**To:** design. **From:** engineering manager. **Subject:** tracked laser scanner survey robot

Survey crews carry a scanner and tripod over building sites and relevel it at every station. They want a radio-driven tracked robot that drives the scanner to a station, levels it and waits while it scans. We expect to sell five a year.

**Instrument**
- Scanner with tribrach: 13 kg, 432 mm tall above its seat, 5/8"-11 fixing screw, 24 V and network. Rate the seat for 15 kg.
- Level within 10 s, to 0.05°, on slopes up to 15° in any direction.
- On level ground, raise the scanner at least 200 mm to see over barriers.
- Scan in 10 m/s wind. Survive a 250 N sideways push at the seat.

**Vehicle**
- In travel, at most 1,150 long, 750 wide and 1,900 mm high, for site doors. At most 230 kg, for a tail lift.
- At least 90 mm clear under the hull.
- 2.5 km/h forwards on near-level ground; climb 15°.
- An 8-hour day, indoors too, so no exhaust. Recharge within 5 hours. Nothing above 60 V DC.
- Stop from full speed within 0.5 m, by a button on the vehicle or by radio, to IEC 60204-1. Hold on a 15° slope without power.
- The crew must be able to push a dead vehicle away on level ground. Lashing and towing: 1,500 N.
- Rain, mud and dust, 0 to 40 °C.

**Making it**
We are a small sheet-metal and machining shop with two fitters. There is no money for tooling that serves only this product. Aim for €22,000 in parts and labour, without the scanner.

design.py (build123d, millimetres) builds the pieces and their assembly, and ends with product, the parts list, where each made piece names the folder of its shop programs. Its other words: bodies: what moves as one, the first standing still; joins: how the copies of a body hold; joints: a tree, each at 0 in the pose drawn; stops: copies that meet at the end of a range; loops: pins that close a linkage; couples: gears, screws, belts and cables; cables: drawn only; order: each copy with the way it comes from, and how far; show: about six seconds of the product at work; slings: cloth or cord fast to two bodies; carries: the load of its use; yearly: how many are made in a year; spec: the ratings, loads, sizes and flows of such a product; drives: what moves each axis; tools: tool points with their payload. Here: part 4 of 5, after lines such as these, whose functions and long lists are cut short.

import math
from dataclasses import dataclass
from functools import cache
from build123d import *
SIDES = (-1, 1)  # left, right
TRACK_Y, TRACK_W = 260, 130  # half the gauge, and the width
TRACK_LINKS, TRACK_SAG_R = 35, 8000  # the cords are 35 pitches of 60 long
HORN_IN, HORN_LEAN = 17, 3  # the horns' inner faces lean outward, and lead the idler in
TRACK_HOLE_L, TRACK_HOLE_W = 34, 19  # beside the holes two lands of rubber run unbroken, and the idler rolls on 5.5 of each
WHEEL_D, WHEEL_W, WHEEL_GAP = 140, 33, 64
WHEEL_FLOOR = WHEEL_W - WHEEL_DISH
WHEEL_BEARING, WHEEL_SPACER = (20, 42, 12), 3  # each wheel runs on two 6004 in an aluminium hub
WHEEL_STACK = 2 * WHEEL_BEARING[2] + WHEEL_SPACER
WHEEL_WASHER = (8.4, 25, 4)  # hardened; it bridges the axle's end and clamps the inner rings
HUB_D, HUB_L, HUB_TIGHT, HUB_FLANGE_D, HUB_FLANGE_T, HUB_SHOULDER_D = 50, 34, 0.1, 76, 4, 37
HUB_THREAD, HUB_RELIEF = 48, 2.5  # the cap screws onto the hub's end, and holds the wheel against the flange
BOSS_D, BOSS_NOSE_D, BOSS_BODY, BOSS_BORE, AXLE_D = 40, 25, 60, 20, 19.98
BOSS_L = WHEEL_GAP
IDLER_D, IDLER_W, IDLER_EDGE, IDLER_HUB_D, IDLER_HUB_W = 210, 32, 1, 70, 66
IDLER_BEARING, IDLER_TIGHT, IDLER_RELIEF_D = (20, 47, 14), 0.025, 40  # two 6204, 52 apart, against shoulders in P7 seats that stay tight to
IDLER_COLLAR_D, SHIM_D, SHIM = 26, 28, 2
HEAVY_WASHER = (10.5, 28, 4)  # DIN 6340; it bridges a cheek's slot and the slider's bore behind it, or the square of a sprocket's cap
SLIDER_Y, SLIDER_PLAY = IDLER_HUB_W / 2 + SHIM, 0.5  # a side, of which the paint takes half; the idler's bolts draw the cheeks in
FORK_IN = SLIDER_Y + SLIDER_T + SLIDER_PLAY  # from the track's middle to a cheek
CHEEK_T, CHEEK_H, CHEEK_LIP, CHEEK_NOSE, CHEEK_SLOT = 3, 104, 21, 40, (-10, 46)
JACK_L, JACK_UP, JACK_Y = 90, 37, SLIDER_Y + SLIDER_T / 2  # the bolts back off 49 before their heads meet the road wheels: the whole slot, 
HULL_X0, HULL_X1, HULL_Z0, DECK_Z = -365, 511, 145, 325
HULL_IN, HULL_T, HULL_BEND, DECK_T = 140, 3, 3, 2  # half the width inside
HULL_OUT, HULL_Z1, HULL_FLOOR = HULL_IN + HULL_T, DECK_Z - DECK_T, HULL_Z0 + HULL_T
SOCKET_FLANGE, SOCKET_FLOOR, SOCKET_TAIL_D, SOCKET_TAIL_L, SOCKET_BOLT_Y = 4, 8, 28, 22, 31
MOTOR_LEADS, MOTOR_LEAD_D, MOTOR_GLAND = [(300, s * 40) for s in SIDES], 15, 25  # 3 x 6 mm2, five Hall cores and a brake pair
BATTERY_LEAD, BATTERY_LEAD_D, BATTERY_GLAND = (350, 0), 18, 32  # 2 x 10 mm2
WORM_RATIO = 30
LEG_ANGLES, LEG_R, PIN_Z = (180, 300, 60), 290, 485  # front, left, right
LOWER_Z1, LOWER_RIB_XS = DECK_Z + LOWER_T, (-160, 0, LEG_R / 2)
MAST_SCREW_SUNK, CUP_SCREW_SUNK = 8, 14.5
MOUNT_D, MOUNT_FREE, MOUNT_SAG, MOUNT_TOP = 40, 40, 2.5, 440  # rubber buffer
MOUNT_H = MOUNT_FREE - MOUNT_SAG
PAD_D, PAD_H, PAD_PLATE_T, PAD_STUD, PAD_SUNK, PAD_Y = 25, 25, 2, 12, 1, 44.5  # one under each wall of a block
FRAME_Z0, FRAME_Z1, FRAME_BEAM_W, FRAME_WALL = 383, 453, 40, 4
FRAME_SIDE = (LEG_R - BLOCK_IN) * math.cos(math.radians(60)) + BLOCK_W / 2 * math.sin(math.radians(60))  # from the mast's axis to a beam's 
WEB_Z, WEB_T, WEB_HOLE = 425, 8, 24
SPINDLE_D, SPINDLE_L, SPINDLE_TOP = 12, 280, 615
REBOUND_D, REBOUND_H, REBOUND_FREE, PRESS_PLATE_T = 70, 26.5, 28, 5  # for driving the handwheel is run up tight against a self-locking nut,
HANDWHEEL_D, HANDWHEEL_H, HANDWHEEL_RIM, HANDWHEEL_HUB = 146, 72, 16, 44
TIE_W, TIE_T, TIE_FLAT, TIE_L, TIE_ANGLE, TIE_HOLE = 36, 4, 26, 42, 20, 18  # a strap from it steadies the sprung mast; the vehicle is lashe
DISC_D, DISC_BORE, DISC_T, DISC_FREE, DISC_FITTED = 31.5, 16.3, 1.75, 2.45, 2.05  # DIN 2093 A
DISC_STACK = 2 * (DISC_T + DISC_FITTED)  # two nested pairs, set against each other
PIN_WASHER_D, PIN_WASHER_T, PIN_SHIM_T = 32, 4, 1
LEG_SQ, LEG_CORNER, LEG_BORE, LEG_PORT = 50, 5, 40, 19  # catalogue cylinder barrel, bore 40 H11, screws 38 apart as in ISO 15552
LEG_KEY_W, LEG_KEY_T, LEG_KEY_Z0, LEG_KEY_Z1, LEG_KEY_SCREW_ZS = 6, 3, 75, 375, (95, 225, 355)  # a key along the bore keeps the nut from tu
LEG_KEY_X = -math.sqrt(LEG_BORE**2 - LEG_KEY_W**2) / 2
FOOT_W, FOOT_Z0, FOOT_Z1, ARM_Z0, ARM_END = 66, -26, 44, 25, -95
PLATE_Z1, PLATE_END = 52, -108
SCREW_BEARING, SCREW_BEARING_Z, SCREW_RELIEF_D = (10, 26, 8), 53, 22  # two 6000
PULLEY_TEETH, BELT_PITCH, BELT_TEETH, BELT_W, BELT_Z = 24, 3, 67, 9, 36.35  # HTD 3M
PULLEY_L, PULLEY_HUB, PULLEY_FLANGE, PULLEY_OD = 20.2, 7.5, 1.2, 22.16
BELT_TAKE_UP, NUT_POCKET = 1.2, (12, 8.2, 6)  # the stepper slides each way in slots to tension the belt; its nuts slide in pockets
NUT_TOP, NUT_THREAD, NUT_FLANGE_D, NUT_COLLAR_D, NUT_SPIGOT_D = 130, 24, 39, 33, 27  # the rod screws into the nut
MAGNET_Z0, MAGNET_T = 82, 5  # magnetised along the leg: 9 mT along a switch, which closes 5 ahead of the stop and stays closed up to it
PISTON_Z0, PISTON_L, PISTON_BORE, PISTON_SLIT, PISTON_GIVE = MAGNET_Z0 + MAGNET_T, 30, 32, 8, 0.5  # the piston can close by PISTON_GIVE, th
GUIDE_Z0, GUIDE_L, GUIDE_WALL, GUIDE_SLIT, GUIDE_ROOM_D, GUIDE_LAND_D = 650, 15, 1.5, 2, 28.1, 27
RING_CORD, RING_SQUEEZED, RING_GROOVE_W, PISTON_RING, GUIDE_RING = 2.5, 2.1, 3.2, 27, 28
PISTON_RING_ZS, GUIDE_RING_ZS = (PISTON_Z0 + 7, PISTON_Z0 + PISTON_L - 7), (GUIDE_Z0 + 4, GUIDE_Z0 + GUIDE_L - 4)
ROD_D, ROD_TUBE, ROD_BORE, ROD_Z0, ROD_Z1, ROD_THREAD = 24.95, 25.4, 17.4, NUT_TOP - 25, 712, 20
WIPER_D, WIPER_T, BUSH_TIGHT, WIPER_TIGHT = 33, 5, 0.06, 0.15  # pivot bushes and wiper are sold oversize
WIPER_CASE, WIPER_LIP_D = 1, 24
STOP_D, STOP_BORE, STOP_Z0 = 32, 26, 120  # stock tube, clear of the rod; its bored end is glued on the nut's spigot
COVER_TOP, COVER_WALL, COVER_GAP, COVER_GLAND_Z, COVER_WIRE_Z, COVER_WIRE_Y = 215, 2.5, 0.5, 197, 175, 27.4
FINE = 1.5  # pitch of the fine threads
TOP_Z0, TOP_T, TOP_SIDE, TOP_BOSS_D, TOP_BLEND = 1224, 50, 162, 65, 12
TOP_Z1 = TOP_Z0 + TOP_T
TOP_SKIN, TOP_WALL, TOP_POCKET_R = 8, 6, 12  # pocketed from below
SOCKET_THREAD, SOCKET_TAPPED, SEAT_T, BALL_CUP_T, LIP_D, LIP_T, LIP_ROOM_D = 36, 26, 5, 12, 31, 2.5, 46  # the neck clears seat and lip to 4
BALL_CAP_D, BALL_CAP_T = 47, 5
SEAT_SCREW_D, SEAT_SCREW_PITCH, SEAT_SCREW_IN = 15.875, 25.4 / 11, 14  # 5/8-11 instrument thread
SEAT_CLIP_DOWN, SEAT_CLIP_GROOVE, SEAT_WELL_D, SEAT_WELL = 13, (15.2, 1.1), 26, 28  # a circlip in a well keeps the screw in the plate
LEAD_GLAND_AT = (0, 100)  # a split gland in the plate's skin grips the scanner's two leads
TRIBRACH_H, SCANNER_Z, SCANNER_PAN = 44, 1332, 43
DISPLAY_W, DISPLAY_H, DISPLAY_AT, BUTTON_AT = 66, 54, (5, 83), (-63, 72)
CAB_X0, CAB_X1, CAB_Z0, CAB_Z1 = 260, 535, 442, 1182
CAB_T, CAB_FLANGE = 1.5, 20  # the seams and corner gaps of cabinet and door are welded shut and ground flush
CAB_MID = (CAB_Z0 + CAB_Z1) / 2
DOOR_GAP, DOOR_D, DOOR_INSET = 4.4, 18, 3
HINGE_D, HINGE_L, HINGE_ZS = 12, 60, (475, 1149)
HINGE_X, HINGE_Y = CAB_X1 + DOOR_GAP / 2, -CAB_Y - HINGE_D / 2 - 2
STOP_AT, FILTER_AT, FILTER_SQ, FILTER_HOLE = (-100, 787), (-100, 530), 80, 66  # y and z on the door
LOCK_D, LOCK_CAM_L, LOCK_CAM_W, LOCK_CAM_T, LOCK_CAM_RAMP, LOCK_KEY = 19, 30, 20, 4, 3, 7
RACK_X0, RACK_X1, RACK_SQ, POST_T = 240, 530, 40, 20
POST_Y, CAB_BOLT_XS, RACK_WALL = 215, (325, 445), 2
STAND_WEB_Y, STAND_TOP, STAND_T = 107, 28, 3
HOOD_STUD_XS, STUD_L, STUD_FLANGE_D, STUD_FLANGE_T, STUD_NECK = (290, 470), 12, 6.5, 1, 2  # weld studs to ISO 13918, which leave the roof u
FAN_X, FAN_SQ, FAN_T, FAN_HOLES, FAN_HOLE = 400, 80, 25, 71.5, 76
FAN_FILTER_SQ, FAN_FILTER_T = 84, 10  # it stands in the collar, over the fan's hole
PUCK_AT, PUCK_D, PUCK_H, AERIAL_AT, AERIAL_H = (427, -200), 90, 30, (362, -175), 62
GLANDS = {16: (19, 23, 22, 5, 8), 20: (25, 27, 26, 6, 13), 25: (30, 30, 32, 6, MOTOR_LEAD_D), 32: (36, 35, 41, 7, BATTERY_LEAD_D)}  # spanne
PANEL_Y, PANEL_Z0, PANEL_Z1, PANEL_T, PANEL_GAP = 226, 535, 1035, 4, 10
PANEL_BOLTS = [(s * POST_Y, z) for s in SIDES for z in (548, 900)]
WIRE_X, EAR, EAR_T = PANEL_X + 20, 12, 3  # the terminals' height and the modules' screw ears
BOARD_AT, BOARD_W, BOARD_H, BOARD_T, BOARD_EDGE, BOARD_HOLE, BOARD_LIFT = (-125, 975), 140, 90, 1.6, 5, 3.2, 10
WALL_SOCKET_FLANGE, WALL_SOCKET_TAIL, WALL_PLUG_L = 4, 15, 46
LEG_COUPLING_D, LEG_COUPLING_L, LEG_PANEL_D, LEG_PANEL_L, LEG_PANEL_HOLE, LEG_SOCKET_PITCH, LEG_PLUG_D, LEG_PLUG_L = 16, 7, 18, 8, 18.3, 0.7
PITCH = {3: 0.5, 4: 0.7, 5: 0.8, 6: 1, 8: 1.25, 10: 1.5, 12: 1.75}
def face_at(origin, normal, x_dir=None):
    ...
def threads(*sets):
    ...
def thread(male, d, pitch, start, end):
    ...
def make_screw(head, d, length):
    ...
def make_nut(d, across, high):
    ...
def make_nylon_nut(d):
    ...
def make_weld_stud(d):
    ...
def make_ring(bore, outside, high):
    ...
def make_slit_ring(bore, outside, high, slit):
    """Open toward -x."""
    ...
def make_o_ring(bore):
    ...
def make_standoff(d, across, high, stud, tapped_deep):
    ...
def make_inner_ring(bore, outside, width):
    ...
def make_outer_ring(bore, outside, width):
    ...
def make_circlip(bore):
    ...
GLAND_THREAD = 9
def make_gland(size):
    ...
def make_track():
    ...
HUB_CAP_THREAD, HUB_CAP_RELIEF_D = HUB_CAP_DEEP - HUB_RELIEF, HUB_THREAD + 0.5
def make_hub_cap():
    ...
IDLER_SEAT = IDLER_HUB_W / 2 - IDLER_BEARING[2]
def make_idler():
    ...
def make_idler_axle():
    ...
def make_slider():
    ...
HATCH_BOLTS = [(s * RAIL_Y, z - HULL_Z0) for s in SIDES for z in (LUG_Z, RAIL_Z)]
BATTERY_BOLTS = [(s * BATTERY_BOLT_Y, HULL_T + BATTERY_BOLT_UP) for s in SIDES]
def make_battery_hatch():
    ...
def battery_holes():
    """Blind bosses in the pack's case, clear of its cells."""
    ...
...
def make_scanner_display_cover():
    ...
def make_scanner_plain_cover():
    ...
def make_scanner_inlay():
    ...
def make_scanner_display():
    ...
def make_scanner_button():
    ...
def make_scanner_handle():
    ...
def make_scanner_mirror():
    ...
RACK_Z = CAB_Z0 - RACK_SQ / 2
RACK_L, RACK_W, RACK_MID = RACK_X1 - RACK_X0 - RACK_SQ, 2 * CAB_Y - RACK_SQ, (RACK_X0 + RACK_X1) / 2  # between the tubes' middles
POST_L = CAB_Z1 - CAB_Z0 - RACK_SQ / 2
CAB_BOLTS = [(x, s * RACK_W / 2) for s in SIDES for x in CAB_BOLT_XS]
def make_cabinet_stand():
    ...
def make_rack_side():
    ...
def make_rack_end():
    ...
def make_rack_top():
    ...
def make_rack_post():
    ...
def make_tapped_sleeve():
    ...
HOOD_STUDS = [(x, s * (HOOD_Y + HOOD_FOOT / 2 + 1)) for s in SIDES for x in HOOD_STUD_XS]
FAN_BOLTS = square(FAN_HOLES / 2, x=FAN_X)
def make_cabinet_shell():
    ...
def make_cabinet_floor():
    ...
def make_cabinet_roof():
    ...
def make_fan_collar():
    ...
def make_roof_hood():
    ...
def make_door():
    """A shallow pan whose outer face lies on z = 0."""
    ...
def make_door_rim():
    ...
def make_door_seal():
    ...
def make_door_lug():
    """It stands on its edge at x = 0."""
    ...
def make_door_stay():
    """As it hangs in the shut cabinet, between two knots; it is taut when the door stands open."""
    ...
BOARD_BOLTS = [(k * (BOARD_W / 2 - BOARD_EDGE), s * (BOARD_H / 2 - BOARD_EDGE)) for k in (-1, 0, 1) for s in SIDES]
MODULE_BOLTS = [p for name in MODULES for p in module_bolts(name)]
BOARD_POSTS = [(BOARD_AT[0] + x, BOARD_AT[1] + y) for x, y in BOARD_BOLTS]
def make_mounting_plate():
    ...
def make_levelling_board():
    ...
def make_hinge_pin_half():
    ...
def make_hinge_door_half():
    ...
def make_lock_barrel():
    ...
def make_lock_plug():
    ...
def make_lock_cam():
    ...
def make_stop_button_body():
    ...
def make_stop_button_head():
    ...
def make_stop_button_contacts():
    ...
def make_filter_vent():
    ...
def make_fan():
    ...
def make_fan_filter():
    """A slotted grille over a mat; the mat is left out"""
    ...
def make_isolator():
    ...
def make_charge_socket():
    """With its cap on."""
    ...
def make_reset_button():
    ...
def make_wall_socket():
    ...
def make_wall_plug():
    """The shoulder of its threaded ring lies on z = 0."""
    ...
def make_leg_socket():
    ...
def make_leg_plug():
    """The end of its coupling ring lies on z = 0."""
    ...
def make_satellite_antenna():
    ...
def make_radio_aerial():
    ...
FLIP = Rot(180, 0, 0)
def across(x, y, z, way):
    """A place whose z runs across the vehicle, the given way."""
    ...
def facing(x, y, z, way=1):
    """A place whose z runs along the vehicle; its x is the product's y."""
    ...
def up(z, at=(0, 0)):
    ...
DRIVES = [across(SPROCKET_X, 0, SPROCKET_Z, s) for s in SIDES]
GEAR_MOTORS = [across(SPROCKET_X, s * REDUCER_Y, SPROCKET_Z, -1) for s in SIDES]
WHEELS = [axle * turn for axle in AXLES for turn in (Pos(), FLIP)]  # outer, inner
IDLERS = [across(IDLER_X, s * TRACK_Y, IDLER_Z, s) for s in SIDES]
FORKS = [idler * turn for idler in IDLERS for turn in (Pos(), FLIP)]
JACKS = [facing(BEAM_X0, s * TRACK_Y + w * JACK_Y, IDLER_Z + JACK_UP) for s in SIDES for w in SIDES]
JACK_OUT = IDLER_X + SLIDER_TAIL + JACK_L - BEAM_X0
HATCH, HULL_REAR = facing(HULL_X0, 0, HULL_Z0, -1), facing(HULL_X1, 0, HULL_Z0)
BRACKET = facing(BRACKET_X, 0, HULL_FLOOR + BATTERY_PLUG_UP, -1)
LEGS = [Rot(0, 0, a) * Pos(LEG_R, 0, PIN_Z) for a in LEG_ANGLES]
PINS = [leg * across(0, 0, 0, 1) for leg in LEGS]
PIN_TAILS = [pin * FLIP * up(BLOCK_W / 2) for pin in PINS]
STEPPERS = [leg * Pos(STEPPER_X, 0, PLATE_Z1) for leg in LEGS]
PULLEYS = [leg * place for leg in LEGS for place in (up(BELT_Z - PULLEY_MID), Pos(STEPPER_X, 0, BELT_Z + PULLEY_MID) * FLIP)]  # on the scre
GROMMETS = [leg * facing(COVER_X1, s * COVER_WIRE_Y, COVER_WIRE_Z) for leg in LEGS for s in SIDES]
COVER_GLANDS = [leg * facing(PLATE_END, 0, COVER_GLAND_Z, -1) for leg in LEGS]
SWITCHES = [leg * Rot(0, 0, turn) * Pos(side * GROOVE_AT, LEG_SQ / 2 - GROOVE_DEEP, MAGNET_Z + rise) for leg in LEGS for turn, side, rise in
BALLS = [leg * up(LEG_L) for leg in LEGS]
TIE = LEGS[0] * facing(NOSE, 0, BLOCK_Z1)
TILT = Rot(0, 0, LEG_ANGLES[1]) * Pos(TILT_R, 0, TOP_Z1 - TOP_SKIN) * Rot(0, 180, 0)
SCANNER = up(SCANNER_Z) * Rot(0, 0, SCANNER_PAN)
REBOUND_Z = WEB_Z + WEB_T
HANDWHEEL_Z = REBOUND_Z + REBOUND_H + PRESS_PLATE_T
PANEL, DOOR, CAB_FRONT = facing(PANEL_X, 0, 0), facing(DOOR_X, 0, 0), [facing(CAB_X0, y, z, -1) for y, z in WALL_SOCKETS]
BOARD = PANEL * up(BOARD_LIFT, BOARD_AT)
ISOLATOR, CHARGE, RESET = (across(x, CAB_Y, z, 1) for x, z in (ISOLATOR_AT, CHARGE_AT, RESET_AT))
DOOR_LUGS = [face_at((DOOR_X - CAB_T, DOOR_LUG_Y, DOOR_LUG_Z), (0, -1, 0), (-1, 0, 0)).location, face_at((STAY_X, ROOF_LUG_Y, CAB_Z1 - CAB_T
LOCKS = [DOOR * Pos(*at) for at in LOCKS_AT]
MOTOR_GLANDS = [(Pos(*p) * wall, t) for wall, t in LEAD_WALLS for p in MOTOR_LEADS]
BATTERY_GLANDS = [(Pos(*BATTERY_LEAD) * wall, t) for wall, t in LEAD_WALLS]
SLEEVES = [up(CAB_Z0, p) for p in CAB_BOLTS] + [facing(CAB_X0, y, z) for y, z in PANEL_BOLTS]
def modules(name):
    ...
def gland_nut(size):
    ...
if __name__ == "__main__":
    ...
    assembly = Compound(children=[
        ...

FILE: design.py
        *[wheel * up(BOSS_L / 2 + z) * make_inner_ring(*WHEEL_BEARING) for wheel in WHEELS for z in (0, WHEEL_STACK - WHEEL_BEARING[2])],  # Wheel bearing inner
        *[wheel * up(BOSS_L / 2 + z) * make_outer_ring(*WHEEL_BEARING) for wheel in WHEELS for z in (0, WHEEL_STACK - WHEEL_BEARING[2])],  # Wheel bearing outer
        *[wheel * up(BOSS_L / 2 + WHEEL_BEARING[2]) * make_ring(BOSS_BORE, 26, WHEEL_SPACER) for wheel in WHEELS],  # Wheel spacer
        *[wheel * up(BOSS_L / 2 + WHEEL_STACK) * make_ring(*WHEEL_WASHER) for wheel in WHEELS],  # Wheel washer
        *[wheel * up(BOSS_L / 2 + WHEEL_STACK + WHEEL_WASHER[2]) * make_screw("button", 8, 20) for wheel in WHEELS],  # Wheel screw
        *[wheel * up(WHEEL_GAP / 2 + WHEEL_FLOOR) * make_hub_cap() for wheel in WHEELS],  # Hub cap
        *[idler * make_idler() for idler in IDLERS],  # Idler
        *[idler * make_idler_axle() for idler in IDLERS],  # Idler axle

        *[fork * up(IDLER_SEAT) * make_inner_ring(*IDLER_BEARING) for fork in FORKS],  # Idler bearing inner
        *[fork * up(IDLER_SEAT) * make_outer_ring(*IDLER_BEARING) for fork in FORKS],  # Idler bearing outer
        *[fork * up(IDLER_HUB_W / 2) * make_ring(BOSS_BORE, SHIM_D, SHIM) for fork in FORKS],  # Idler shim
        *[fork * up(SLIDER_Y) * make_slider() for fork in FORKS],  # Slider
        *[fork * up(FORK_IN + CHEEK_T) * make_ring(*HEAVY_WASHER) for fork in FORKS],  # Idler washer
        *[fork * up(FORK_IN + CHEEK_T + HEAVY_WASHER[2]) * make_screw("hex", 10, 25) for fork in FORKS],  # Idler bolt
        *[jack * up(JACK_OUT) * make_screw("hex", 12, JACK_L) for jack in JACKS],  # Tension bolt
        *[jack * make_nut(12, 18, 10.8) for jack in JACKS],  # Tension nut
        *[Pos(0, s * TRACK_Y) * make_track() for s in SIDES],  # Track
        Pos(HULL_X0, 0, HULL_FLOOR) * make_battery(),  # Battery-1
        BRACKET * make_socket_bracket(),  # Socket bracket-1
        BRACKET * make_battery_socket(),  # Battery socket-1
        *[BRACKET * up(SOCKET_FLANGE, p) * make_screw("cap", 4, 8) for p in SOCKET_BOLTS],  # Socket screw
        HATCH * make_battery_hatch(),  # Battery hatch-1
        *[HATCH * up(HULL_T, p) * make_screw("button", 6, 12) for p in BATTERY_BOLTS],  # Battery screw
        *[HATCH * up(HULL_T, p) * make_screw("button", 6, 16) for p in HATCH_BOLTS],  # Hatch screw
        up(HULL_Z1) * make_deck(),  # Deck-1
        *[place * make_gland(MOTOR_GLAND) for place, _ in MOTOR_GLANDS],  # Motor gland
        *[place * FLIP * up(t) * gland_nut(MOTOR_GLAND) for place, t in MOTOR_GLANDS],  # Motor gland nut
        *[place * make_gland(BATTERY_GLAND) for place, _ in BATTERY_GLANDS],  # Battery gland
        *[place * FLIP * up(t) * gland_nut(BATTERY_GLAND) for place, t in BATTERY_GLANDS],  # Battery gland nut
        up(DECK_Z) * make_lower_plate(),  # Lower plate-1
        *[up(LOWER_Z1 - MAST_SCREW_SUNK, p) * make_screw("cap", 8, 40) for p in MAST_BOLTS],  # Mast screw
        *[up(CUP_Z, p) * make_mount_cup() for p in LEG_POINTS],  # Mount cup
        *[up(z, p) * turn * make_mount_plate() for p in LEG_POINTS for z, turn in ((MOUNT_TOP - MOUNT_H, Pos()), (MOUNT_TOP, FLIP))],  # Mount plate
        *[up(MOUNT_TOP - MOUNT_H, p) * make_mount_rubber() for p in LEG_POINTS],  # Mount rubber
        *[up(LOWER_Z1 - PAD_SUNK, p) * make_pad_stud() for p in PAD_POINTS],  # Pad stud
        *[up(LOWER_Z1 - PAD_SUNK, p) * make_stop_pad() for p in PAD_POINTS],  # Stop pad
        *[up(DECK_Z + CUP_SCREW_SUNK, p) * FLIP * make_screw("cap", 8, 70) for p in LEG_POINTS],  # Cup screw
        *[up(FRAME_Z1, p) * make_screw("sunk", 8, 20) for p in LEG_POINTS],  # Mount screw
        LEGS[0] * make_front_block(),  # Front block-1
        *[leg * make_corner_block() for leg in LEGS[1:]],  # Corner block
        *[Rot(0, 0, a + 90) * Pos(0, FRAME_SIDE - FRAME_BEAM_W / 2, (FRAME_Z0 + FRAME_Z1) / 2) * Rot(0, 0, 180) * make_frame_beam() for a in LEG_ANGLES],  # Frame beam
        up(WEB_Z) * make_frame_web(),  # Frame web-1
        TIE * make_tie_lug(),  # Tie lug-1
        *[TIE * Pos(x, -TIE_BOLT_DOWN, TIE_T) * make_screw("button", 6, 12) for x, _ in TIE_BOLTS],  # Tie screw
        up(SPINDLE_TOP) * make_screw("none", SPINDLE_D, SPINDLE_L),  # Spindle-1
        up(LOWER_Z1) * make_nut(12, 18, 10.8),  # Spindle nut-1
        up(REBOUND_Z) * make_ring(SPINDLE_D, REBOUND_D, REBOUND_H),  # Rebound rubber-1
        up(REBOUND_Z + REBOUND_H) * make_press_plate(),  # Press plate-1
        up(HANDWHEEL_Z) * make_handwheel(),  # Handwheel-1
        up(HANDWHEEL_Z + HANDWHEEL_HUB) * make_nylon_nut(SPINDLE_D),  # Setting nut-1
        *[pin * up(-PIN_END) * make_leg_pin() for pin in PINS],  # Leg pin
        *[tail * make_ring(DISC_BORE, PIN_WASHER_D, PIN_SHIM_T) for tail in PIN_TAILS],  # Pin shim
        *[tail * up(PIN_SHIM_T) * turn * make_disc_spring() for tail in PIN_TAILS for turn in (Pos(), up(DISC_T), up(DISC_STACK - DISC_T) * FLIP, up(DISC_STACK) * FLIP)],  # Disc spring
        *[pin * FLIP * up(PIN_END) * make_ring(8.4, PIN_WASHER_D, PIN_WASHER_T) for pin in PINS],  # Pin washer
        *[pin * FLIP * up(PIN_END + PIN_WASHER_T) * make_screw("hex", 8, 20) for pin in PINS],  # Pin screw
        *[leg * make_leg_foot() for leg in LEGS],  # Leg foot
        *[pin * turn * up(FOOT_W / 2) * make_pivot_bush() for pin in PINS for turn in (Pos(), FLIP)],  # Pivot bush
        *[leg * up(FOOT_SCREW_Z, p) * FLIP * make_screw("cap", 5, 60) for leg in LEGS for p in PORTS],  # Foot screw
        *[leg * make_motor_plate() for leg in LEGS],  # Motor plate
        *[leg * up(SCREW_BEARING_Z + k * SCREW_BEARING[2]) * make_inner_ring(*SCREW_BEARING) for leg in LEGS for k in (0, 1)],  # Screw bearing inner
        *[leg * up(SCREW_BEARING_Z + k * SCREW_BEARING[2]) * make_outer_ring(*SCREW_BEARING) for leg in LEGS for k in (0, 1)],  # Screw bearing outer
        *[leg * up(SCREW_CLIP_Z) * make_circlip(SCREW_BEARING[1]) for leg in LEGS],  # Screw circlip
        *[leg * make_lead_screw() for leg in LEGS],  # Lead screw
        *[leg * make_lead_nut() for leg in LEGS],  # Lead nut
        *[leg * up(SCREW_BEARING_Z - LOCK_NUT_H) * make_lock_nut() for leg in LEGS],  # Bearing nut
        *[place * make_stepper_stator() for place in STEPPERS],  # Stepper stator
        *[place * make_stepper_rotor() for place in STEPPERS],  # Stepper rotor
        *[leg * up(PLATE_Z1 + 5, p) * make_screw("cap", 5, 12) for leg in LEGS for p in STEPPER_BOLTS],  # Stepper screw
        *[leg * up(FOOT_Z1 + NUT_POCKET[2], p) * FLIP * make_nut(5, 8, 4.7) for leg in LEGS for p in STEPPER_BOLTS],  # Stepper nut
        *[place * make_pulley() for place in PULLEYS],  # Pulley
        *[place * facing(7.5, 0, PULLEY_HUB / 2) * make_screw("none", 4, 4) for place in PULLEYS],  # Pulley screw
        *[leg * up(BELT_Z) * make_belt() for leg in LEGS],  # Belt
        *[leg * up(PISTON_Z0) * make_piston() for leg in LEGS],  # Piston
        *[leg * up(z) * make_o_ring(PISTON_RING) for leg in LEGS for z in PISTON_RING_ZS],  # Piston ring
        *[leg * up(MAGNET_Z0) * make_slit_ring(NUT_COLLAR_D + 0.1, NUT_FLANGE_D, MAGNET_T, PISTON_SLIT) for leg in LEGS],  # Magnet
        *[leg * make_rod() for leg in LEGS],  # Rod
        *[leg * up(STOP_Z0) * make_stop_tube() for leg in LEGS],  # Stop tube
        *[leg * make_leg_profile() for leg in LEGS],  # Leg profile
        *[leg * Pos(LEG_KEY_X + LEG_KEY_T / 2, 0) * make_leg_key() for leg in LEGS],  # Leg key
        *[leg * facing(-LEG_SQ / 2, 0, z, -1) * make_screw("sunk", 3, 8) for leg in LEGS for z in LEG_KEY_SCREW_ZS],  # Key screw
        *[leg * make_leg_cap() for leg in LEGS],  # Leg cap
        *[leg * up(GUIDE_Z0) * make_slit_ring(ROD_D, GUIDE_D, GUIDE_L, GUIDE_SLIT) for leg in LEGS],  # Guide bush
        *[leg * up(z) * make_o_ring(GUIDE_RING) for leg in LEGS for z in GUIDE_RING_ZS],  # Guide ring
        *[leg * up(CAP_Z1 - WIPER_T) * make_ring(WIPER_D - 2 * WIPER_CASE, WIPER_D + WIPER_TIGHT, WIPER_T) for leg in LEGS],  # Wiper case
        *[leg * up(CAP_Z1 - WIPER_T) * make_wiper_lip() for leg in LEGS],  # Wiper lip
        *[leg * up(CAP_SCREW_Z, p) * make_screw("cap", 5, 20) for leg in LEGS for p in PORTS],  # Cap screw
        *[place * make_reed_switch() for place in SWITCHES],  # Limit switch
        *[leg * make_motor_cover() for leg in LEGS],  # Motor cover
        *[leg * up(PLATE_Z1) * make_cover_gasket() for leg in LEGS],  # Cover gasket
        *[place * make_grommet() for place in GROMMETS],  # Grommet
        *[leg * up(FOOT_Z1, p) * FLIP * make_screw("pan", 3.5, 19) for leg in LEGS for p in COVER_BOLTS],  # Cover screw
        *[place * make_gland(16) for place in COVER_GLANDS],  # Leg gland
        *[place * FLIP * up(COVER_WALL) * gland_nut(16) for place in COVER_GLANDS],  # Leg gland nut
        *[ball * make_ball_stud() for ball in BALLS],  # Ball stud
        up(TOP_Z0) * make_top_plate(),  # Top plate-1
        *[ball * make_ball_seat() for ball in BALLS],  # Ball seat
        *[ball * FLIP * make_ball_cup() for ball in BALLS],  # Ball cup
        *[ball * make_ball_cap() for ball in BALLS],  # Ball cap
        *[ball * up(BALL_CAP_Z + BALL_CAP_T) * make_screw("none", 10, 8) for ball in BALLS],  # Cap plug
        up(TOP_Z1 - TOP_SKIN, LEAD_GLAND_AT) * FLIP * make_gland(20),  # Lead gland-1
        TILT * make_inclinometer(),  # Inclinometer-1
        *[up(TOP_Z1 - TOP_SKIN - EAR_T, p) * FLIP * make_screw("cap", 4, 10) for p in TILT_BOLTS],  # Inclinometer screw
        up(TOP_Z1) * make_tribrach(),  # Tribrach-1
        up(TOP_Z0) * FLIP * make_seat_screw(),  # Seat screw-1
        up(TOP_Z1 - SEAT_CLIP_DOWN) * make_seat_circlip(),  # Seat circlip-1
        up(TOP_Z1 + TRIBRACH_H) * make_scanner_base(),  # Scanner base-1
        SCANNER * make_scanner_frame(),  # Scanner frame-1
        SCANNER * make_scanner_display_cover(),  # Scanner display cover-1
        SCANNER * Rot(0, 0, 180) * make_scanner_plain_cover(),  # Scanner plain cover-1
        *[SCANNER * Rot(0, 0, a) * make_scanner_inlay() for a in (0, 180)],  # Scanner inlay
        SCANNER * across(DISPLAY_AT[0], DISPLAY_Y, DISPLAY_AT[1], -1) * make_scanner_display(),  # Scanner display-1
        SCANNER * across(BUTTON_AT[0], DISPLAY_Y + 2, BUTTON_AT[1], -1) * make_scanner_button(),  # Scanner button-1
        SCANNER * up(SCANNER_H) * make_scanner_handle(),  # Scanner handle-1
        SCANNER * MIRROR_AXIS.location * make_scanner_mirror(),  # Scanner mirror-1
        *[Pos(RACK_MID, 0, DECK_Z) * Rot(0, 0, a) * make_cabinet_stand() for a in (180, 0)],  # Cabinet stand
        *[up(DECK_Z + STAND_T, p) * make_screw("cap", 8, 20) for p in STAND_BOLTS],  # Stand screw
        *[Pos(RACK_MID, 0, RACK_Z) * Rot(0, 0, a) * Pos(0, RACK_W / 2) * make_rack_side() for a in (180, 0)],  # Rack side
        *[Pos(RACK_MID, 0, RACK_Z) * Rot(0, 0, a) * Pos(0, RACK_L / 2) * make_rack_end() for a in (90, 270)],  # Rack end
        *[face_at((CAB_X0 - POST_T / 2, s * POST_Y, CAB_Z0), (-s, 0, 0), (0, 0, 1)).location * make_rack_post() for s in SIDES],  # Rack post
        facing(CAB_X0 - POST_T / 2, 0, CAB_Z0 + POST_L) * make_rack_top(),  # Rack top-1
        *[place * make_tapped_sleeve() for place in SLEEVES],  # Tapped sleeve
        Pos() * make_cabinet_shell(),  # Cabinet shell-1
        up(CAB_Z0) * make_cabinet_floor(),  # Cabinet floor-1
        up(CAB_Z1) * make_cabinet_roof(),  # Cabinet roof-1
        *[up(CAB_Z0 + CAB_T, p) * make_screw("button", 6, 12) for p in CAB_BOLTS],  # Cabinet screw
        up(CAB_Z1) * make_roof_hood(),  # Roof hood-1
        *[up(CAB_Z1, p) * make_weld_stud(5) for p in HOOD_STUDS],  # Hood stud
        *[up(CAB_Z1 + CAB_T, p) * make_ring(5.3, 15, 1) for p in HOOD_STUDS],  # Hood washer
        *[up(CAB_Z1 + CAB_T + 1, p) * make_nylon_nut(5) for p in HOOD_STUDS],  # Hood nut
        Pos(FAN_X, 0, CAB_Z1) * make_fan_collar(),  # Fan collar-1
        Pos(FAN_X, 0, CAB_Z1 - CAB_T) * make_fan(),  # Fan-1
        Pos(FAN_X, 0, CAB_Z1) * make_fan_filter(),  # Fan filter-1
        *[up(CAB_Z1 + FAN_FILTER_T, p) * make_screw("pan", 4.8, 25) for p in FAN_BOLTS],  # Fan screw
        up(CAB_Z1, PUCK_AT) * make_satellite_antenna(),  # Satellite antenna-1
        up(CAB_Z1, AERIAL_AT) * make_radio_aerial(),  # Radio aerial-1
        *[up(CAB_Z1 - CAB_T, p) * FLIP * make_nut(12, 18, 6) for p in (PUCK_AT, AERIAL_AT)],  # Antenna nut
        *[place * make_leg_socket() for place in CAB_FRONT[:3]],  # Leg socket
        CAB_FRONT[3] * make_wall_socket(),  # Tilt socket-1
        CAB_FRONT[4] * make_wall_socket(),  # Scanner socket-1
        CAB_FRONT[5] * make_wall_socket(),  # Network socket-1
        *[place * FLIP * up(CAB_T) * make_nut(LEG_PANEL_D, 21, 3) for place in CAB_FRONT[:3]],  # Leg socket nut
        *[place * FLIP * up(CAB_T) * make_nut(16, 19, 3) for place in CAB_FRONT[3:]],  # Socket nut
        *[place * up(WALL_SOCKET_FLANGE) * make_leg_plug() for place in CAB_FRONT[:3]],  # Leg plug
        CAB_FRONT[3] * up(WALL_SOCKET_FLANGE) * make_wall_plug(),  # Tilt plug-1
        CAB_FRONT[4] * up(WALL_SOCKET_FLANGE) * make_wall_plug(),  # Scanner plug-1
        CAB_FRONT[5] * up(WALL_SOCKET_FLANGE) * make_wall_plug(),  # Network plug-1
        CHARGE * make_charge_socket(),  # Charge socket-1
        RESET * make_reset_button(),  # Reset button-1
        *[place * FLIP * up(CAB_T) * make_nut(22, 25, 3) for place in (CHARGE, RESET)],  # Panel nut
        ISOLATOR * make_isolator(),  # Isolator-1
        ISOLATOR * make_nut(22, 28, 6),  # Isolator nut-1
        PANEL * make_mounting_plate(),  # Mounting plate-1
        *[PANEL * up(-PANEL_T - PANEL_GAP, p) * make_standoff(6, 10, PANEL_GAP, 10, 7) for p in PANEL_BOLTS],  # Plate spacer
        *[PANEL * Pos(*p) * make_screw("cap", 6, 10) for p in PANEL_BOLTS],  # Plate screw
        *modules("Traction controller"),  # Traction controller
        *modules("Supply terminal"),  # Supply terminal
        *modules("Main fuse"),  # Main fuse
        *modules("Contactor"),  # Contactor
        *modules("Stepper driver"),  # Stepper driver
        *modules("Branch fuses"),  # Branch fuses
        *modules("Converter"),  # Converter
        *modules("Safety relay"),  # Safety relay
        *modules("Fuse block"),  # Fuse block
        *modules("Computer"),  # Computer
        *modules("Radio receiver"),  # Radio receiver
        *[PANEL * up(EAR_T, p) * make_screw("cap", 4, 8) for p in MODULE_BOLTS],  # Module screw
        *[PANEL * Pos(*p) * make_standoff(3, 5.5, BOARD_LIFT, 6, 7) for p in BOARD_POSTS],  # Board post
        BOARD * make_levelling_board(),  # Levelling board-1
        *[BOARD * up(BOARD_T, p) * make_screw("cap", 3, 6) for p in BOARD_BOLTS],  # Board screw
        *[Pos(HINGE_X, HINGE_Y, z) * make_hinge_pin_half() for z in HINGE_ZS],  # Hinge pin half
        *[Pos(HINGE_X, HINGE_Y, z) * make_hinge_door_half() for z in HINGE_ZS],  # Hinge door half
        facing(CAB_X1, 0, CAB_MID) * make_door_seal(),  # Door seal-1
        DOOR * Pos(0, CAB_MID) * make_door(),  # Door-1
        DOOR * Pos(0, CAB_MID, -DOOR_D) * make_door_rim(),  # Door rim-1
        *[place * make_door_lug() for place in DOOR_LUGS],  # Door lug
        Pos() * make_door_stay(),  # Door stay-1
        *[place * make_lock_barrel() for place in LOCKS],  # Lock barrel
        *[place * make_lock_plug() for place in LOCKS],  # Lock plug
        *[place * make_lock_cam() for place in LOCKS],  # Lock cam
        *[place * FLIP * up(CAB_T) * make_nut(LOCK_D, 22, 4) for place in LOCKS],  # Lock nut
        DOOR * Pos(*STOP_AT) * make_stop_button_body(),  # Stop button body-1
        DOOR * Pos(*STOP_AT) * make_stop_button_head(),  # Stop button head-1
        DOOR * Pos(*STOP_AT) * FLIP * up(CAB_T) * make_ring(22, 29, 6),  # Stop button nut-1
        DOOR * Pos(*STOP_AT) * make_stop_button_contacts(),  # Stop button contacts-1
        DOOR * Pos(*FILTER_AT) * make_filter_vent(),  # Filter vent-1
    ])


# ---------------------------------------------------------------- pieces

YEARLY = 5
SIDE_NAMES, LEG_NAMES, LOCK_NAMES = ("left", "right"), ("front", "left", "right"), ("lower lock", "upper lock")
STEEL, ALLOY, SHAFT_STEEL, SHEET = "mild steel S235", "aluminium 6061-T6", "steel C45", "aluminium 5052-H32"
BLACK, LIGHT, SILVER, ZINC = "#2b2c2e paint", "#e4e5e3 paint", "aluminium", "zinc steel"
GEAR_MOTOR = "worm gearbox reducer size 50, 30:1, with brushless motor 48 V 1000 W 3000 rpm, Hall sensors and spring-applied brake 24 V 2 N m, IP65"
LEAD_SET = "lead screw Tr 16 x 4 with bronze nut, both machined to order"
STEPPER = "closed-loop stepper motor NEMA 23, 56 x 76, D shaft 8, 1.9 N m, 2.8 A, with encoder"
INSTRUMENT = "panoramic laser scanner 24 V 40 W, 270 m, with pan and mirror motors and encoders, on its tribrach"
MOUNT = f"rubber buffer mount {MOUNT_D} x {MOUNT_FREE} M8, two tapped holes, 55 Shore A, 130 N/mm, drawn as squeezed"
PAD = f"polyurethane stop buffer {PAD_D} x {PAD_H} with stud M6 x {PAD_STUD}, 80 Shore A, 400 N/mm"
WIPER = "press-in rod wiper 25 x 33 x 5, steel case with an NBR lip"
HINGE, LOCK = "weld-on lift-off hinge with tabs, 12 x 60, aluminium", "quarter-turn cam lock 19 x 24 for a 7 mm square key, ramped cam 30"
STOP_BUTTON = "emergency stop mushroom button 40, for a 22 mm hole, two NC contacts, 24 V 3 A"
ISOLATOR_NAME = "battery isolator switch 60 V 100 A"
LEG_CONNECTOR = "M16 screw-locking, 14 pins, 60 V 3 A, IP67"
CONNECTORS = {"Tilt": "M12 B, 5 pins, 60 V 4 A", "Scanner": "M12 A, 4 pins, 250 V 4 A", "Network": "M12 D, 4 pins, Ethernet"}

MADE = {
    (STEEL, BLACK): ["Hull tub", "Hull rear", "Hull rail", "Hatch lug", "Battery hoop", "Battery runner", "Cross tube", "Front tube", "Track beam", "Beam cap", "Axle boss", "Fork plate", "Fork cheek", "Mirrored cheek", "Fork strap",
                     "Slider", "Battery hatch", "Deck", "Cabinet stand", "Rack side", "Rack end", "Rack post", "Rack top", "Tapped sleeve", "Press plate", "Sprocket hub", "Drive doubler", "Socket bracket"],
    (SHEET, LIGHT): ["Cabinet shell", "Cabinet floor", "Cabinet roof", "Roof hood", "Door", "Door rim", "Door lug"],
    ("aluminium 6063-T6", LIGHT): ["Fan collar"],
    (ALLOY, SILVER): ["Lower plate", "Front block", "Corner block", "Frame beam", "Frame web", "Leg foot", "Motor plate", "Leg cap", "Stop tube", "Top plate", "Mounting plate"],
    (ALLOY, "#2b2c2e anodised aluminium"): ["Bearing housing", "Ball cap", "Wheel hub", "Hub cap", "Idler"],
    (ALLOY, "#9aa3ab anodised aluminium"): ["Mount cup"],
    ("aluminium 6063-T6", SILVER): ["Leg profile"],
    ("wear steel 450 HB", BLACK): ["Sprocket"],
    (SHAFT_STEEL, ZINC): ["Drive shaft", "Wheel axle", "Idler axle", "Sprocket cap", "Sprocket spacer"],
    ("stainless steel 304", "stainless steel"): ["Leg pin", "Rod", "Ball stud", "Tie lug", "Leg key"],
    ("HDPE", "#333436 plastic"): ["Road wheel"],
    ("acetal (POM)", "#303133 plastic"): ["Piston"],
    ("phosphor bronze", "bronze"): ["Ball seat", "Ball cup"],
    ("PA12", "#b4b7b8 plastic"): ["Motor cover"],
    ("foam", "black rubber"): ["Door seal", "Cover gasket"],
    ("FR4", "green"): ["Levelling board"],
}
STANDARD = {
    "ISO4762 M3x6": ["Board screw"], "ISO4762 M4x8": ["Module screw", "Socket screw"], "ISO4762 M4x10": ["Inclinometer screw"], "ISO4762 M5x12": ["Stepper screw"], "ISO4762 M5x20": ["Cap screw"],
    "ISO4762 M5x60": ["Foot screw"], "ISO4762 M6x10": ["Plate screw"], "ISO4762 M6x12": ["Out-stop screw"], "ISO4762 M8x20": ["Stand screw"], "ISO4762 M8x35": ["Housing screw"],
    "ISO4762 M8x40": ["Mast screw"], "ISO4762 M8x70": ["Cup screw"], "ISO7380 M6x12": ["Battery screw", "Tie screw", "Cabinet screw"], "ISO7380 M6x16": ["Hatch screw", "Rear screw"],
    "ISO7380 M8x20": ["Wheel screw"], "ISO10642 M3x8": ["Key screw"], "ISO10642 M8x20": ["Mount screw"], "ISO4017 M8x20": ["Pin screw"], "ISO4017 M10x25": ["Sprocket bolt", "Idler bolt"],
    f"ISO4017 M12x{JACK_L}": ["Tension bolt"], "ISO4032 M5": ["Stepper nut"], "ISO4032 M12": ["Tension nut", "Spindle nut"], "ISO4035 M12x1": ["Antenna nut"],
    "ISO4026 M4x4": ["Pulley screw"], "ISO4026 M10x8": ["Cap plug"], "TAPPING 3.5x19": ["Cover screw"], "TAPPING 4.8x25": ["Fan screw"], "ISO7040 M5": ["Hood nut"], "CLINCH M6": ["Out-stop nut"],
    f"ORING {PISTON_RING}x{RING_CORD}": ["Piston ring"], f"ORING {GUIDE_RING}x{RING_CORD}": ["Guide ring"],
    "BEARING 6004": ["Wheel bearing inner", "Wheel bearing outer"], "BEARING 6204": ["Idler bearing inner", "Idler bearing outer"], "BEARING 6205": ["Drive bearing inner", "Drive bearing outer"],
    "BEARING 6000": ["Screw bearing inner", "Screw bearing outer"],
}


def bought(name, material, finish, grams, *its_threads, **more):
    return {"bought": name, "material": material, "finish": finish, "grams": grams, **({"threads": list(its_threads)} if its_threads else {}), **more}


def gland_pair(name, size, finish):
    title = f"nylon cable gland M{size} x 1.5 with locknut, IP68"
    return {name: bought(title, "PA6", finish, size**2 // 30, thread(True, size, FINE, 0, -GLAND_THREAD)), f"{name} nut": bought(title, "PA6", finish, size // 6, thread(False, size, FINE, 0, GLANDS[size][3]))}


def connector_pair(name):
    socket = bought(f"circular panel socket, {CONNECTORS[name]}, IP67", "brass", "nickel", 21, thread(True, 16, FINE, 0, -WALL_SOCKET_TAIL), thread(False, 12, 1, WALL_SOCKET_FLANGE, WALL_SOCKET_FLANGE - 9))
    return {f"{name} socket": socket, f"{name} plug": bought(f"circular cable plug, {CONNECTORS[name]}, IP67", "PA6", "black plastic", 23, thread(True, 12, 1, 0, -8))}


pieces = {name: {"folder": name.lower().replace(" ", "_"), "material": material, "finish": finish} for (material, finish), names in MADE.items() for name in names}
pieces |= {name: {"bought": size} for size, names in STANDARD.items() for name in names}
pieces["Lower plate"]["threads"] = threads(lower_plate_holes()["spindle"], lower_plate_holes()["pads"])
pieces["Rod"]["threads"] = [thread(True, NUT_THREAD, FINE, ROD_Z0, ROD_THREAD_END), *threads(*rod_holes())]
pieces["Ball stud"]["threads"] = [thread(True, ROD_THREAD, FINE, STUD_FOOT - 20, STUD_FOOT - 4)]
pieces["Top plate"]["threads"] = threads(top_plate_holes()["sockets"], top_plate_holes()["leads"])
pieces["Wheel hub"]["threads"] = [thread(True, HUB_THREAD, FINE, WHEEL_FLOOR, HUB_L)]
pieces["Hub cap"]["threads"] = [thread(False, HUB_THREAD, FINE, 0, HUB_CAP_THREAD)]
pieces["Ball cap"]["threads"] = [thread(True, SOCKET_THREAD, FINE, *BALL_CAP_THREAD)]

pieces |= {
    "Track": bought(f"rubber track belt {TRACK_W} x 60 x {TRACK_LINKS}, steel cords and inserts, guide gap {2 * HORN_IN}, sprocket holes {TRACK_HOLE_W} wide", "rubber", "#3a3937 rubber", 10000),
    "Reducer case": bought(GEAR_MOTOR, "aluminium A380", "#56606b paint", 2300, *threads(*reducer_holes())),
    "Worm wheel": bought(GEAR_MOTOR, "phosphor bronze", "bronze", 1000),
    "Drive stator": bought(GEAR_MOTOR, "electrical steel", BLACK, 2900),
    "Drive rotor": bought(GEAR_MOTOR, "steel", "steel", 1400),
    "Drive brake": bought(GEAR_MOTOR, "steel", ZINC, 750),
    "Reducer key": bought("parallel key DIN6885 A 8 x 7 x 50, steel C45", SHAFT_STEEL, "steel", 21),
    "Sprocket bush": bought("wrapped composite bush 25 x 28 x 25", "steel with bronze and PTFE lining", "tin-plated steel", 23),
    "Sprocket washer": bought("heavy washer DIN 6340 M10, 10.5 x 28 x 4, hardened, zinc steel", "steel", ZINC, 17),
    "Shaft seal": bought("radial shaft seal 35 x 52 x 7, NBR", "rubber NBR", "black rubber", 14),
    "Drive circlip": bought("bore circlip DIN 472 52 x 2, groove 55 x 2.15", "spring steel", "blackened steel", 8),
    "Seat circlip": bought("shaft circlip DIN 471 16 x 1, groove 15.2 x 1.1", "spring steel", "blackened steel", 0.8),
    "Screw circlip": bought("bore circlip DIN 472 26 x 1.2, groove 27.2 x 1.3", "spring steel", "blackened steel", 2),
    "Wheel washer": bought("shaft end washer 8.4 x 25 x 4, hardened, zinc steel", "steel", ZINC, 14),
    "Wheel spacer": bought("spacer ring 20 x 26 x 3, steel, ground", "steel", "steel", 5),
    "Pin washer": bought("shaft end washer 8.4 x 32 x 4, hardened, zinc steel", "steel", ZINC, 23),
    "Pin shim": bought("shim ring 16.3 x 32 x 1, hardened stainless steel", "stainless steel 420", "stainless steel", 5),
    "Disc spring": bought(f"disc spring DIN 2093 A, 31.5 x 16.3 x 1.75, free height {DISC_FREE}, stainless, drawn as squeezed", "stainless spring steel 301", "stainless steel", 8),
    "Idler washer": bought("heavy washer DIN 6340 M10, 10.5 x 28 x 4, hardened, black phosphated steel", "steel", "blackened steel", 17),
    "Idler shim": bought("shim ring 20 x 28 x 2, steel, DIN 988", "steel", "steel", 5),
    "Battery": bought("lithium iron phosphate battery pack 48 V 50 Ah, 60 A, 120 A peak, in a sealed case, IP67, with fuse, protection board, thermistor and two sunk handles", "aluminium", "#23303f paint", 22000, *threads(*battery_holes())),
    "Battery socket": bought("blind-mate power socket 60 V 100 A, two poles, floating insert, mates over 6 mm of depth, IP67, with cable gland", "PBT-GF30", "black plastic", 120),
    "Mount plate": bought(MOUNT, "steel", ZINC, 22, thread(False, 8, PITCH[8], 0, 8)),
    "Mount rubber": bought(MOUNT, "rubber", "black rubber", 51),
    "Pad stud": bought(PAD, "steel", ZINC, 10, thread(True, 6, PITCH[6], 0, -PAD_STUD)),
    "Stop pad": bought(PAD, "rubber", "black rubber", 13),
    "Spindle": {"bought": f"ROD M{SPINDLE_D}x{SPINDLE_L}", "finish": "blackened steel"},
    "Setting nut": {"bought": f"ISO7040 M{SPINDLE_D}", "finish": "blackened steel"},
    "Rebound rubber": bought(f"hollow rubber spring {REBOUND_D} x {REBOUND_FREE}, bore 12, 45 Shore A, 320 N/mm, drawn as squeezed", "rubber", "black rubber", 105),
    "Handwheel": bought("dished handwheel 146 with M12 bush", "PA6-GF30", "#1c1c1e plastic", 260, thread(False, SPINDLE_D, PITCH[12], 0, HANDWHEEL_HUB)),
    "Pivot bush": bought("flanged composite bush 16 x 18 x 12, flange 24", "steel with bronze and PTFE lining", "tin-plated steel", 7),
    "Guide bush": bought("slit rod guide ring 25 x 28 x 15, acetal", "acetal (POM)", "white plastic", 2.5, flexible=True),
    "Magnet": bought("slit piston magnet ring 39 x 33 x 5 for a 40 cylinder, bonded ferrite 0.24 T, magnetised along its axis", "ferrite", "#2a2422 plastic", 6),
    "Grommet": bought("rubber grommet for a 4 mm hole, 4 x 2.5, 2.5 mm panel", "rubber", "black rubber", 0.1, flexible=True),
    "Wiper case": bought(WIPER, "steel", ZINC, 4),
    "Wiper lip": bought(WIPER, "rubber NBR", "black rubber", 2),
    "Lead screw": bought(LEAD_SET, SHAFT_STEEL, "steel", 450, thread(True, 10, 1, SCREW_BEARING_Z - LOCK_NUT_H - 1, SCREW_BEARING_Z + 1)),
    "Lead nut": bought(LEAD_SET, "phosphor bronze", "bronze", 240, thread(False, NUT_THREAD, FINE, ROD_Z0 - 3, NUT_TOP)),
    "Bearing nut": bought("self-locking bearing nut M10 x 1 with collar", "steel", "blackened steel", 8, thread(False, 10, 1, 0, LOCK_NUT_H)),
    "Stepper stator": bought(STEPPER, "electrical steel", BLACK, 850),
    "Stepper rotor": bought(STEPPER, "steel", "steel", 330),
    "Pulley": bought("timing pulley HTD 3M, 24 teeth, 9 mm belt, bore 8", ALLOY, SILVER, 14, thread(False, 4, PITCH[4], (4, 0, PULLEY_HUB / 2), (8, 0, PULLEY_HUB / 2))),
    "Belt": bought(f"timing belt round-tooth 3 mm, 9 wide, endless, {BELT_TEETH * BELT_PITCH} long, {BELT_TEETH} teeth", "rubber", "black rubber", 5, flexible=True),
    "Limit switch": bought("reed switch for a cylinder's T-slot, 24 V 0.1 A, with clamp screw", "PA6", "white plastic", 3),
    **gland_pair("Leg gland", 16, "white plastic"), **gland_pair("Motor gland", MOTOR_GLAND, "black plastic"), **gland_pair("Battery gland", BATTERY_GLAND, "black plastic"),
    **{piece: entry for name in CONNECTORS for piece, entry in connector_pair(name).items()},
    "Leg socket": bought(f"circular panel socket, {LEG_CONNECTOR}", "zinc", "nickel", 22, thread(True, LEG_PANEL_D, LEG_SOCKET_PITCH, 0, -LEG_PANEL_L),
                         thread(True, LEG_COUPLING_D, LEG_SOCKET_PITCH, WALL_SOCKET_FLANGE, WALL_SOCKET_FLANGE + LEG_COUPLING_L)),
    "Leg plug": bought(f"circular cable plug, {LEG_CONNECTOR}", "PA6", "black plastic", 30, thread(False, LEG_COUPLING_D, LEG_SOCKET_PITCH, 0, LEG_COUPLING_L + 1)),
    "Leg socket nut": bought("locknut M18 x 0.75, nickel-plated brass", "brass", "nickel", 3, thread(False, LEG_PANEL_D, LEG_SOCKET_PITCH, 0, 3)),
    "Socket nut": bought("locknut M16 x 1.5, nickel-plated brass", "brass", "nickel", 3, thread(False, 16, FINE, 0, 3)),
    "Charge socket": bought("charging socket for a 22 mm hole, 60 V 25 A, two poles and an interlock pair, with screw cap, IP67", "PA6", "black plastic", 35, thread(True, 22, 1, 0, -16)),
    "Reset button": bought("sealed reset push button for a 22 mm hole, momentary, 24 V 5 A, IP67", "stainless steel 304", "stainless steel", 34, thread(True, 22, 1, 0, -16)),
    "Panel nut": bought("panel nut M22 x 1, nickel-plated brass", "brass", "nickel", 5, thread(False, 22, 1, 0, 3)),
    "Lead gland": bought("split cable gland M20 x 1.5, nylon, for two cables with plugs", "PA6", "black plastic", 12, thread(True, 20, FINE, 0, -GLAND_THREAD)),
    "Inclinometer": bought("two-axis inclinometer sensor 24 V 0.5 W, 30 degrees, 0.005 degrees, RS-485", "aluminium", "#23508c paint", 110),
    "Tribrach": bought(INSTRUMENT, "aluminium", "#22262a paint", 780, thread(False, SEAT_SCREW_D, SEAT_SCREW_PITCH, 0, 15)),
    "Seat screw": bought("instrument fixing screw 5/8-11 x 64 with knob and circlip groove", "stainless steel 304", "stainless steel", 130, thread(True, SEAT_SCREW_D, SEAT_SCREW_PITCH, -TOP_T + 10, -TOP_T - SEAT_SCREW_IN)),
    "Scanner base": bought(INSTRUMENT, "aluminium", "#2a2d30 paint", 1300),
    "Scanner frame": bought(INSTRUMENT, "aluminium", "#50565b paint", 5200),
    "Scanner display cover": bought(INSTRUMENT, "PC", "#dcdedb plastic", 2550),
    "Scanner plain cover": bought(INSTRUMENT, "PC", "#dcdedb plastic", 2500),
    "Scanner inlay": bought(INSTRUMENT, "PC", "#6a6c6e plastic", 10),
    "Scanner display": bought(INSTRUMENT, "glass", "#14180f plastic", 25),
    "Scanner button": bought(INSTRUMENT, "PC", "#303236 plastic", 5),
    "Scanner handle": bought(INSTRUMENT, "PC", "#62686d plastic", 300),
    "Scanner mirror": bought(INSTRUMENT, "aluminium", "#1a1b1d paint", 350),
    "Traction controller": bought("two-channel brushless motor controller 60 V, 2 x 50 A, with Hall inputs, a quick-stop input, and brake outputs on their own 24 V supply", "aluminium", BLACK, 900),
    "Contactor": bought("DC contactor 100 A with mirror contact and precharge resistor, coil 24 V 4 W", "PBT-GF30", "black plastic", 350),
    "Supply terminal": bought("two-pole stud terminal block 100 A with current shunt", "PA6", "grey plastic", 180),
    "Main fuse": bought("bolt-down fuse 60 A 58 V in its holder", "PA6", "#b3261e plastic", 70),
    "Stepper driver": bought("closed-loop stepper driver 24 to 80 V, 4 A, with limit switch inputs, and home and alarm outputs", "aluminium", BLACK, 280),
    "Branch fuses": bought("five-way fuse block 58 V, separate ways, 3 x 5 A, 1 x 10 A and 1 x 20 A, with return bar", "PA6", "grey plastic", 90),
    "Converter": bought("DC-DC converter power supply 48 V to 24 V, 200 W", "aluminium", SILVER, 450),
    "Safety relay": bought("two-channel safety relay 24 V 2 W, one instant contact and three that open 0.7 s later, with monitored reset, feedback loop and status output", "PA6", "#e6c21a plastic", 250),
    "Fuse block": bought("eight-way fuse block 32 V, 8 x 3 A, with return bar", "PA6", "grey plastic", 110),
    "Computer": bought("fanless computer 24 V 15 W with router, satellite receiver and inertial sensor", "aluminium", "#454a50 paint", 700),
    "Radio receiver": bought("remote-control radio receiver 24 V 2 W with stop output", "ABS", "#d9701a plastic", 120),
    "Isolator": bought(ISOLATOR_NAME, "PA6", "#b3261e plastic", 160, thread(True, 22, FINE, -CAB_T, 14)),
    "Isolator nut": bought(ISOLATOR_NAME, "PA6", "black plastic", 4, thread(False, 22, FINE, 0, 6)),
    "Plate spacer": bought("hexagon standoff M6 x 10, male-female, 10 across flats, brass", "brass", "brass", 8, thread(True, 6, PITCH[6], 0, -10), thread(False, 6, PITCH[6], PANEL_GAP, PANEL_GAP - 7)),
    "Door stay": bought("braided polyester cord 4 mm, 3 kN, knotted at both ends", "polyester cord", "black fabric", 4, flexible=True),
    "Board post": bought("hexagon standoff M3 x 10, male-female, 5.5 across flats, brass", "brass", "brass", 2, thread(True, 3, PITCH[3], 0, -6), thread(False, 3, PITCH[3], BOARD_LIFT, BOARD_LIFT - 7)),
    "Fan": bought("axial fan 80 x 80 x 25, 24 V 2 W, 64 m3/h", "PBT-GF30", "black plastic", 80),
    "Fan filter": bought("fan filter 80 x 80, grille with a washable mat", "ABS", "black plastic", 25),
    "Hood stud": bought("weld stud M5 x 12, ISO 13918 PT, aluminium AlMg3", SHEET, SILVER, 0.6, thread(True, 5, PITCH[5], STUD_NECK, STUD_L)),
    "Hood washer": bought("large or penny washer ISO7093 M5, 15 x 1, zinc steel", "steel", ZINC, 1.2),
    "Filter vent": bought("snap-in filter vent 80 x 80, IP54", "ABS", "#e9eae8 plastic", 45),
    "Satellite antenna": bought("satellite positioning antenna 90, stud mount with a sealing ring in its base, IP67", "ASA", "#232427 plastic", 190, thread(True, 12, 1, 0, -12)),
    "Radio aerial": bought("stub aerial 868 MHz, stud mount with a sealing ring in its base, IP67", "TPE", "black plastic", 25, thread(True, 12, 1, 0, -12)),
    "Hinge pin half": bought(HINGE, ALLOY, LIGHT, 18),
    "Hinge door half": bought(HINGE, ALLOY, LIGHT, 15),
    "Lock barrel": bought(LOCK, "zinc", "chrome", 32, thread(True, LOCK_D, 1, 0, -20)),
    "Lock plug": bought(LOCK, "zinc", "chrome", 22),
    "Lock cam": bought(LOCK, "steel", ZINC, 20),
    "Lock nut": bought(LOCK, "steel", ZINC, 4, thread(False, LOCK_D, 1, 0, 4)),
    "Stop button body": bought(STOP_BUTTON, "PA6", "#e8b21a plastic", 14, thread(True, 22, FINE, -0.5, -13)),
    "Stop button head": bought(STOP_BUTTON, "PA6", "red plastic", 14),
    "Stop button nut": bought(STOP_BUTTON, "PA6", "grey plastic", 4, thread(False, 22, FINE, 0, 6)),
    "Stop button contacts": bought(STOP_BUTTON, "PA6", "grey plastic", 28),
}


# ---------------------------------------------------------------- bodies, joints and drives


def one(piece, k=0):
    return f"{piece}-{k + 1}"


def some(piece, count, k=0):
    """The k-th set of so many copies."""
    return [one(piece, k * count + j) for j in range(count)]


def each(k, *names):
    return [one(name, k) for name in names]


def where(place):
    return tuple(place.position)


def way(place, direction=(0, 0, 1)):
    return tuple((place * Pos(*direction)).position - place.position)


def hinge(name, on, place, **more):
    return {"name": name, "type": "hinge", "on": on, "moves": name, "at": where(place), "axis": way(place), **more}


SCANNER_HEAD = each(0, "Scanner frame", "Scanner display cover", "Scanner plain cover", "Scanner display", "Scanner button", "Scanner handle") + some("Scanner inlay", 2)
STOP_PARTS = each(0, "Stop button body", "Stop button head")
# The tracks run with their sprockets, the mast gives on its rubber mounts, and handwheel, sliders and tension bolts are set by hand; all are drawn fast to the chassis
bodies = {
    "chassis": ["Hull tub-1"],
    "top plate": each(0, "Top plate", "Inclinometer", "Tribrach", "Seat screw", "Seat circlip", "Scanner base", "Lead gland") + [copy for piece in ("Ball seat", "Ball cup", "Ball cap", "Cap plug") for copy in some(piece, 3)] + some("Inclinometer screw", 2),
    "scanner pan": SCANNER_HEAD,
    "mirror": ["Scanner mirror-1"],
    "door": each(0, "Door", "Door rim", "Door lug", "Stop button nut", "Stop button contacts", "Filter vent") + STOP_PARTS + some("Hinge door half", 2) + some("Lock barrel", 2) + some("Lock nut", 2),
    **{name: each(k, "Lock plug", "Lock cam") for k, name in enumerate(LOCK_NAMES)},
}
joints, couples, drives, stops, joins = [], [], [], [], []
INNER_CHEEKS = ("Mirrored cheek-1", "Fork cheek-2")

for k, side in enumerate(SIDE_NAMES):
    sprocket, track = f"{side} sprocket", one("Track", k)
    bodies[sprocket] = each(k, "Sprocket", "Sprocket hub", "Worm wheel", "Drive shaft", "Reducer key", "Sprocket bush", "Sprocket spacer", "Sprocket cap", "Sprocket washer", "Sprocket bolt") + some("Drive bearing inner", 2, k)
    bodies[f"{side} motor"] = [one("Drive rotor", k)]
    bodies[f"{side} idler"] = [one("Idler", k)] + some("Idler bearing outer", 2, k)
    joints += [hinge(sprocket, "chassis", DRIVES[k] * up(TRACK_Y), axis=(0, -1, 0)), hinge(f"{side} motor", "chassis", GEAR_MOTORS[k] * WORM_AXIS.location), hinge(f"{side} idler", "chassis", IDLERS[k], axis=(0, -1, 0))]
    couples += [{"follows": f"{side} motor", "drive": sprocket, "ratio": WORM_RATIO, "between": each(k, "Drive rotor", "Worm wheel"), "unit": True},
                {"follows": f"{side} idler", "drive": sprocket, "between": each(k, "Idler", "Sprocket"), "belt": track}]
    # 3.2 N m at 3000 rpm through a worm of 60% efficiency; nine teeth of 60 give 2.9 km/h
    drives.append({"joint": sprocket, "by": each(k, "Drive stator", "Drive rotor"), "rated": 55, "peak": 110, "speed": 540, "brake": True})
    for j, place in enumerate(("front outer", "front inner", "rear outer", "rear inner")):
        n, wheel = 4 * k + j, f"{side} {place} wheel"
        bodies[wheel] = each(n, "Road wheel", "Wheel hub", "Hub cap") + some("Wheel bearing outer", 2, n)
        joints.append(hinge(wheel, "chassis", WHEELS[n] * up(BOSS_L / 2), axis=(0, -1, 0)))
        couples.append({"follows": wheel, "drive": sprocket, "between": [one("Road wheel", n), one("Sprocket", k)], "belt": track})
        joins += [[copy, one("Wheel hub", n), "press"] for copy in [one("Road wheel", n), *some("Wheel bearing outer", 2, n)]]
    joins += [[ring, one(seat, k), "press"] for name, seat in (("Drive bearing inner", "Drive shaft"), ("Idler bearing outer", "Idler")) for ring in some(name, 2, k)]
    joins += [[*each(k, *pair), "press"] for pair in (("Shaft seal", "Bearing housing"), ("Sprocket bush", "Sprocket hub"))]
    # MAG welds of the sprocket and the undercarriage
    joins.append([*each(k, "Sprocket", "Sprocket hub"), "weld"])
    joins += [[copy, "Hull tub-1", "weld"] for copy in each(k, "Hull rail", "Drive doubler", "Battery hoop", "Battery runner")]
    joins += [[copy, one("Track beam", k), "weld"] for copy in some("Cross tube", 2) + some("Axle boss", 2, k) + each(k, "Fork plate", "Beam cap")]
    cheeks, straps = each(k, "Fork cheek", "Mirrored cheek"), some("Fork strap", 2, k)
    joins += [[copy, one("Fork plate", k), "weld"] for copy in [*cheeks, *straps, "Front tube-1"]]
    joins += [[strap, cheek, "weld"] for strap in straps for cheek in cheeks] + [["Front tube-1", INNER_CHEEKS[k], "weld"]]
    # MAG welds of the cabinet's frame
    joins += [[one(name, k), end, "weld"] for name in ("Rack side", "Cabinet stand") for end in some("Rack end", 2)]
    joins += [[one("Rack post", k), other, "weld"] for other in ("Rack end-1", "Rack top-1")]
    joins += [[sleeve, one(tube, k), "weld"] for tube, pair in (("Rack side", k), ("Rack post", k + 2)) for sleeve in some("Tapped sleeve", 2, pair)]
    # TIG welds of the hinges
    joins += [[one("Hinge pin half", k), "Cabinet shell-1", "weld"], [one("Hinge door half", k), "Door-1", "weld"]]
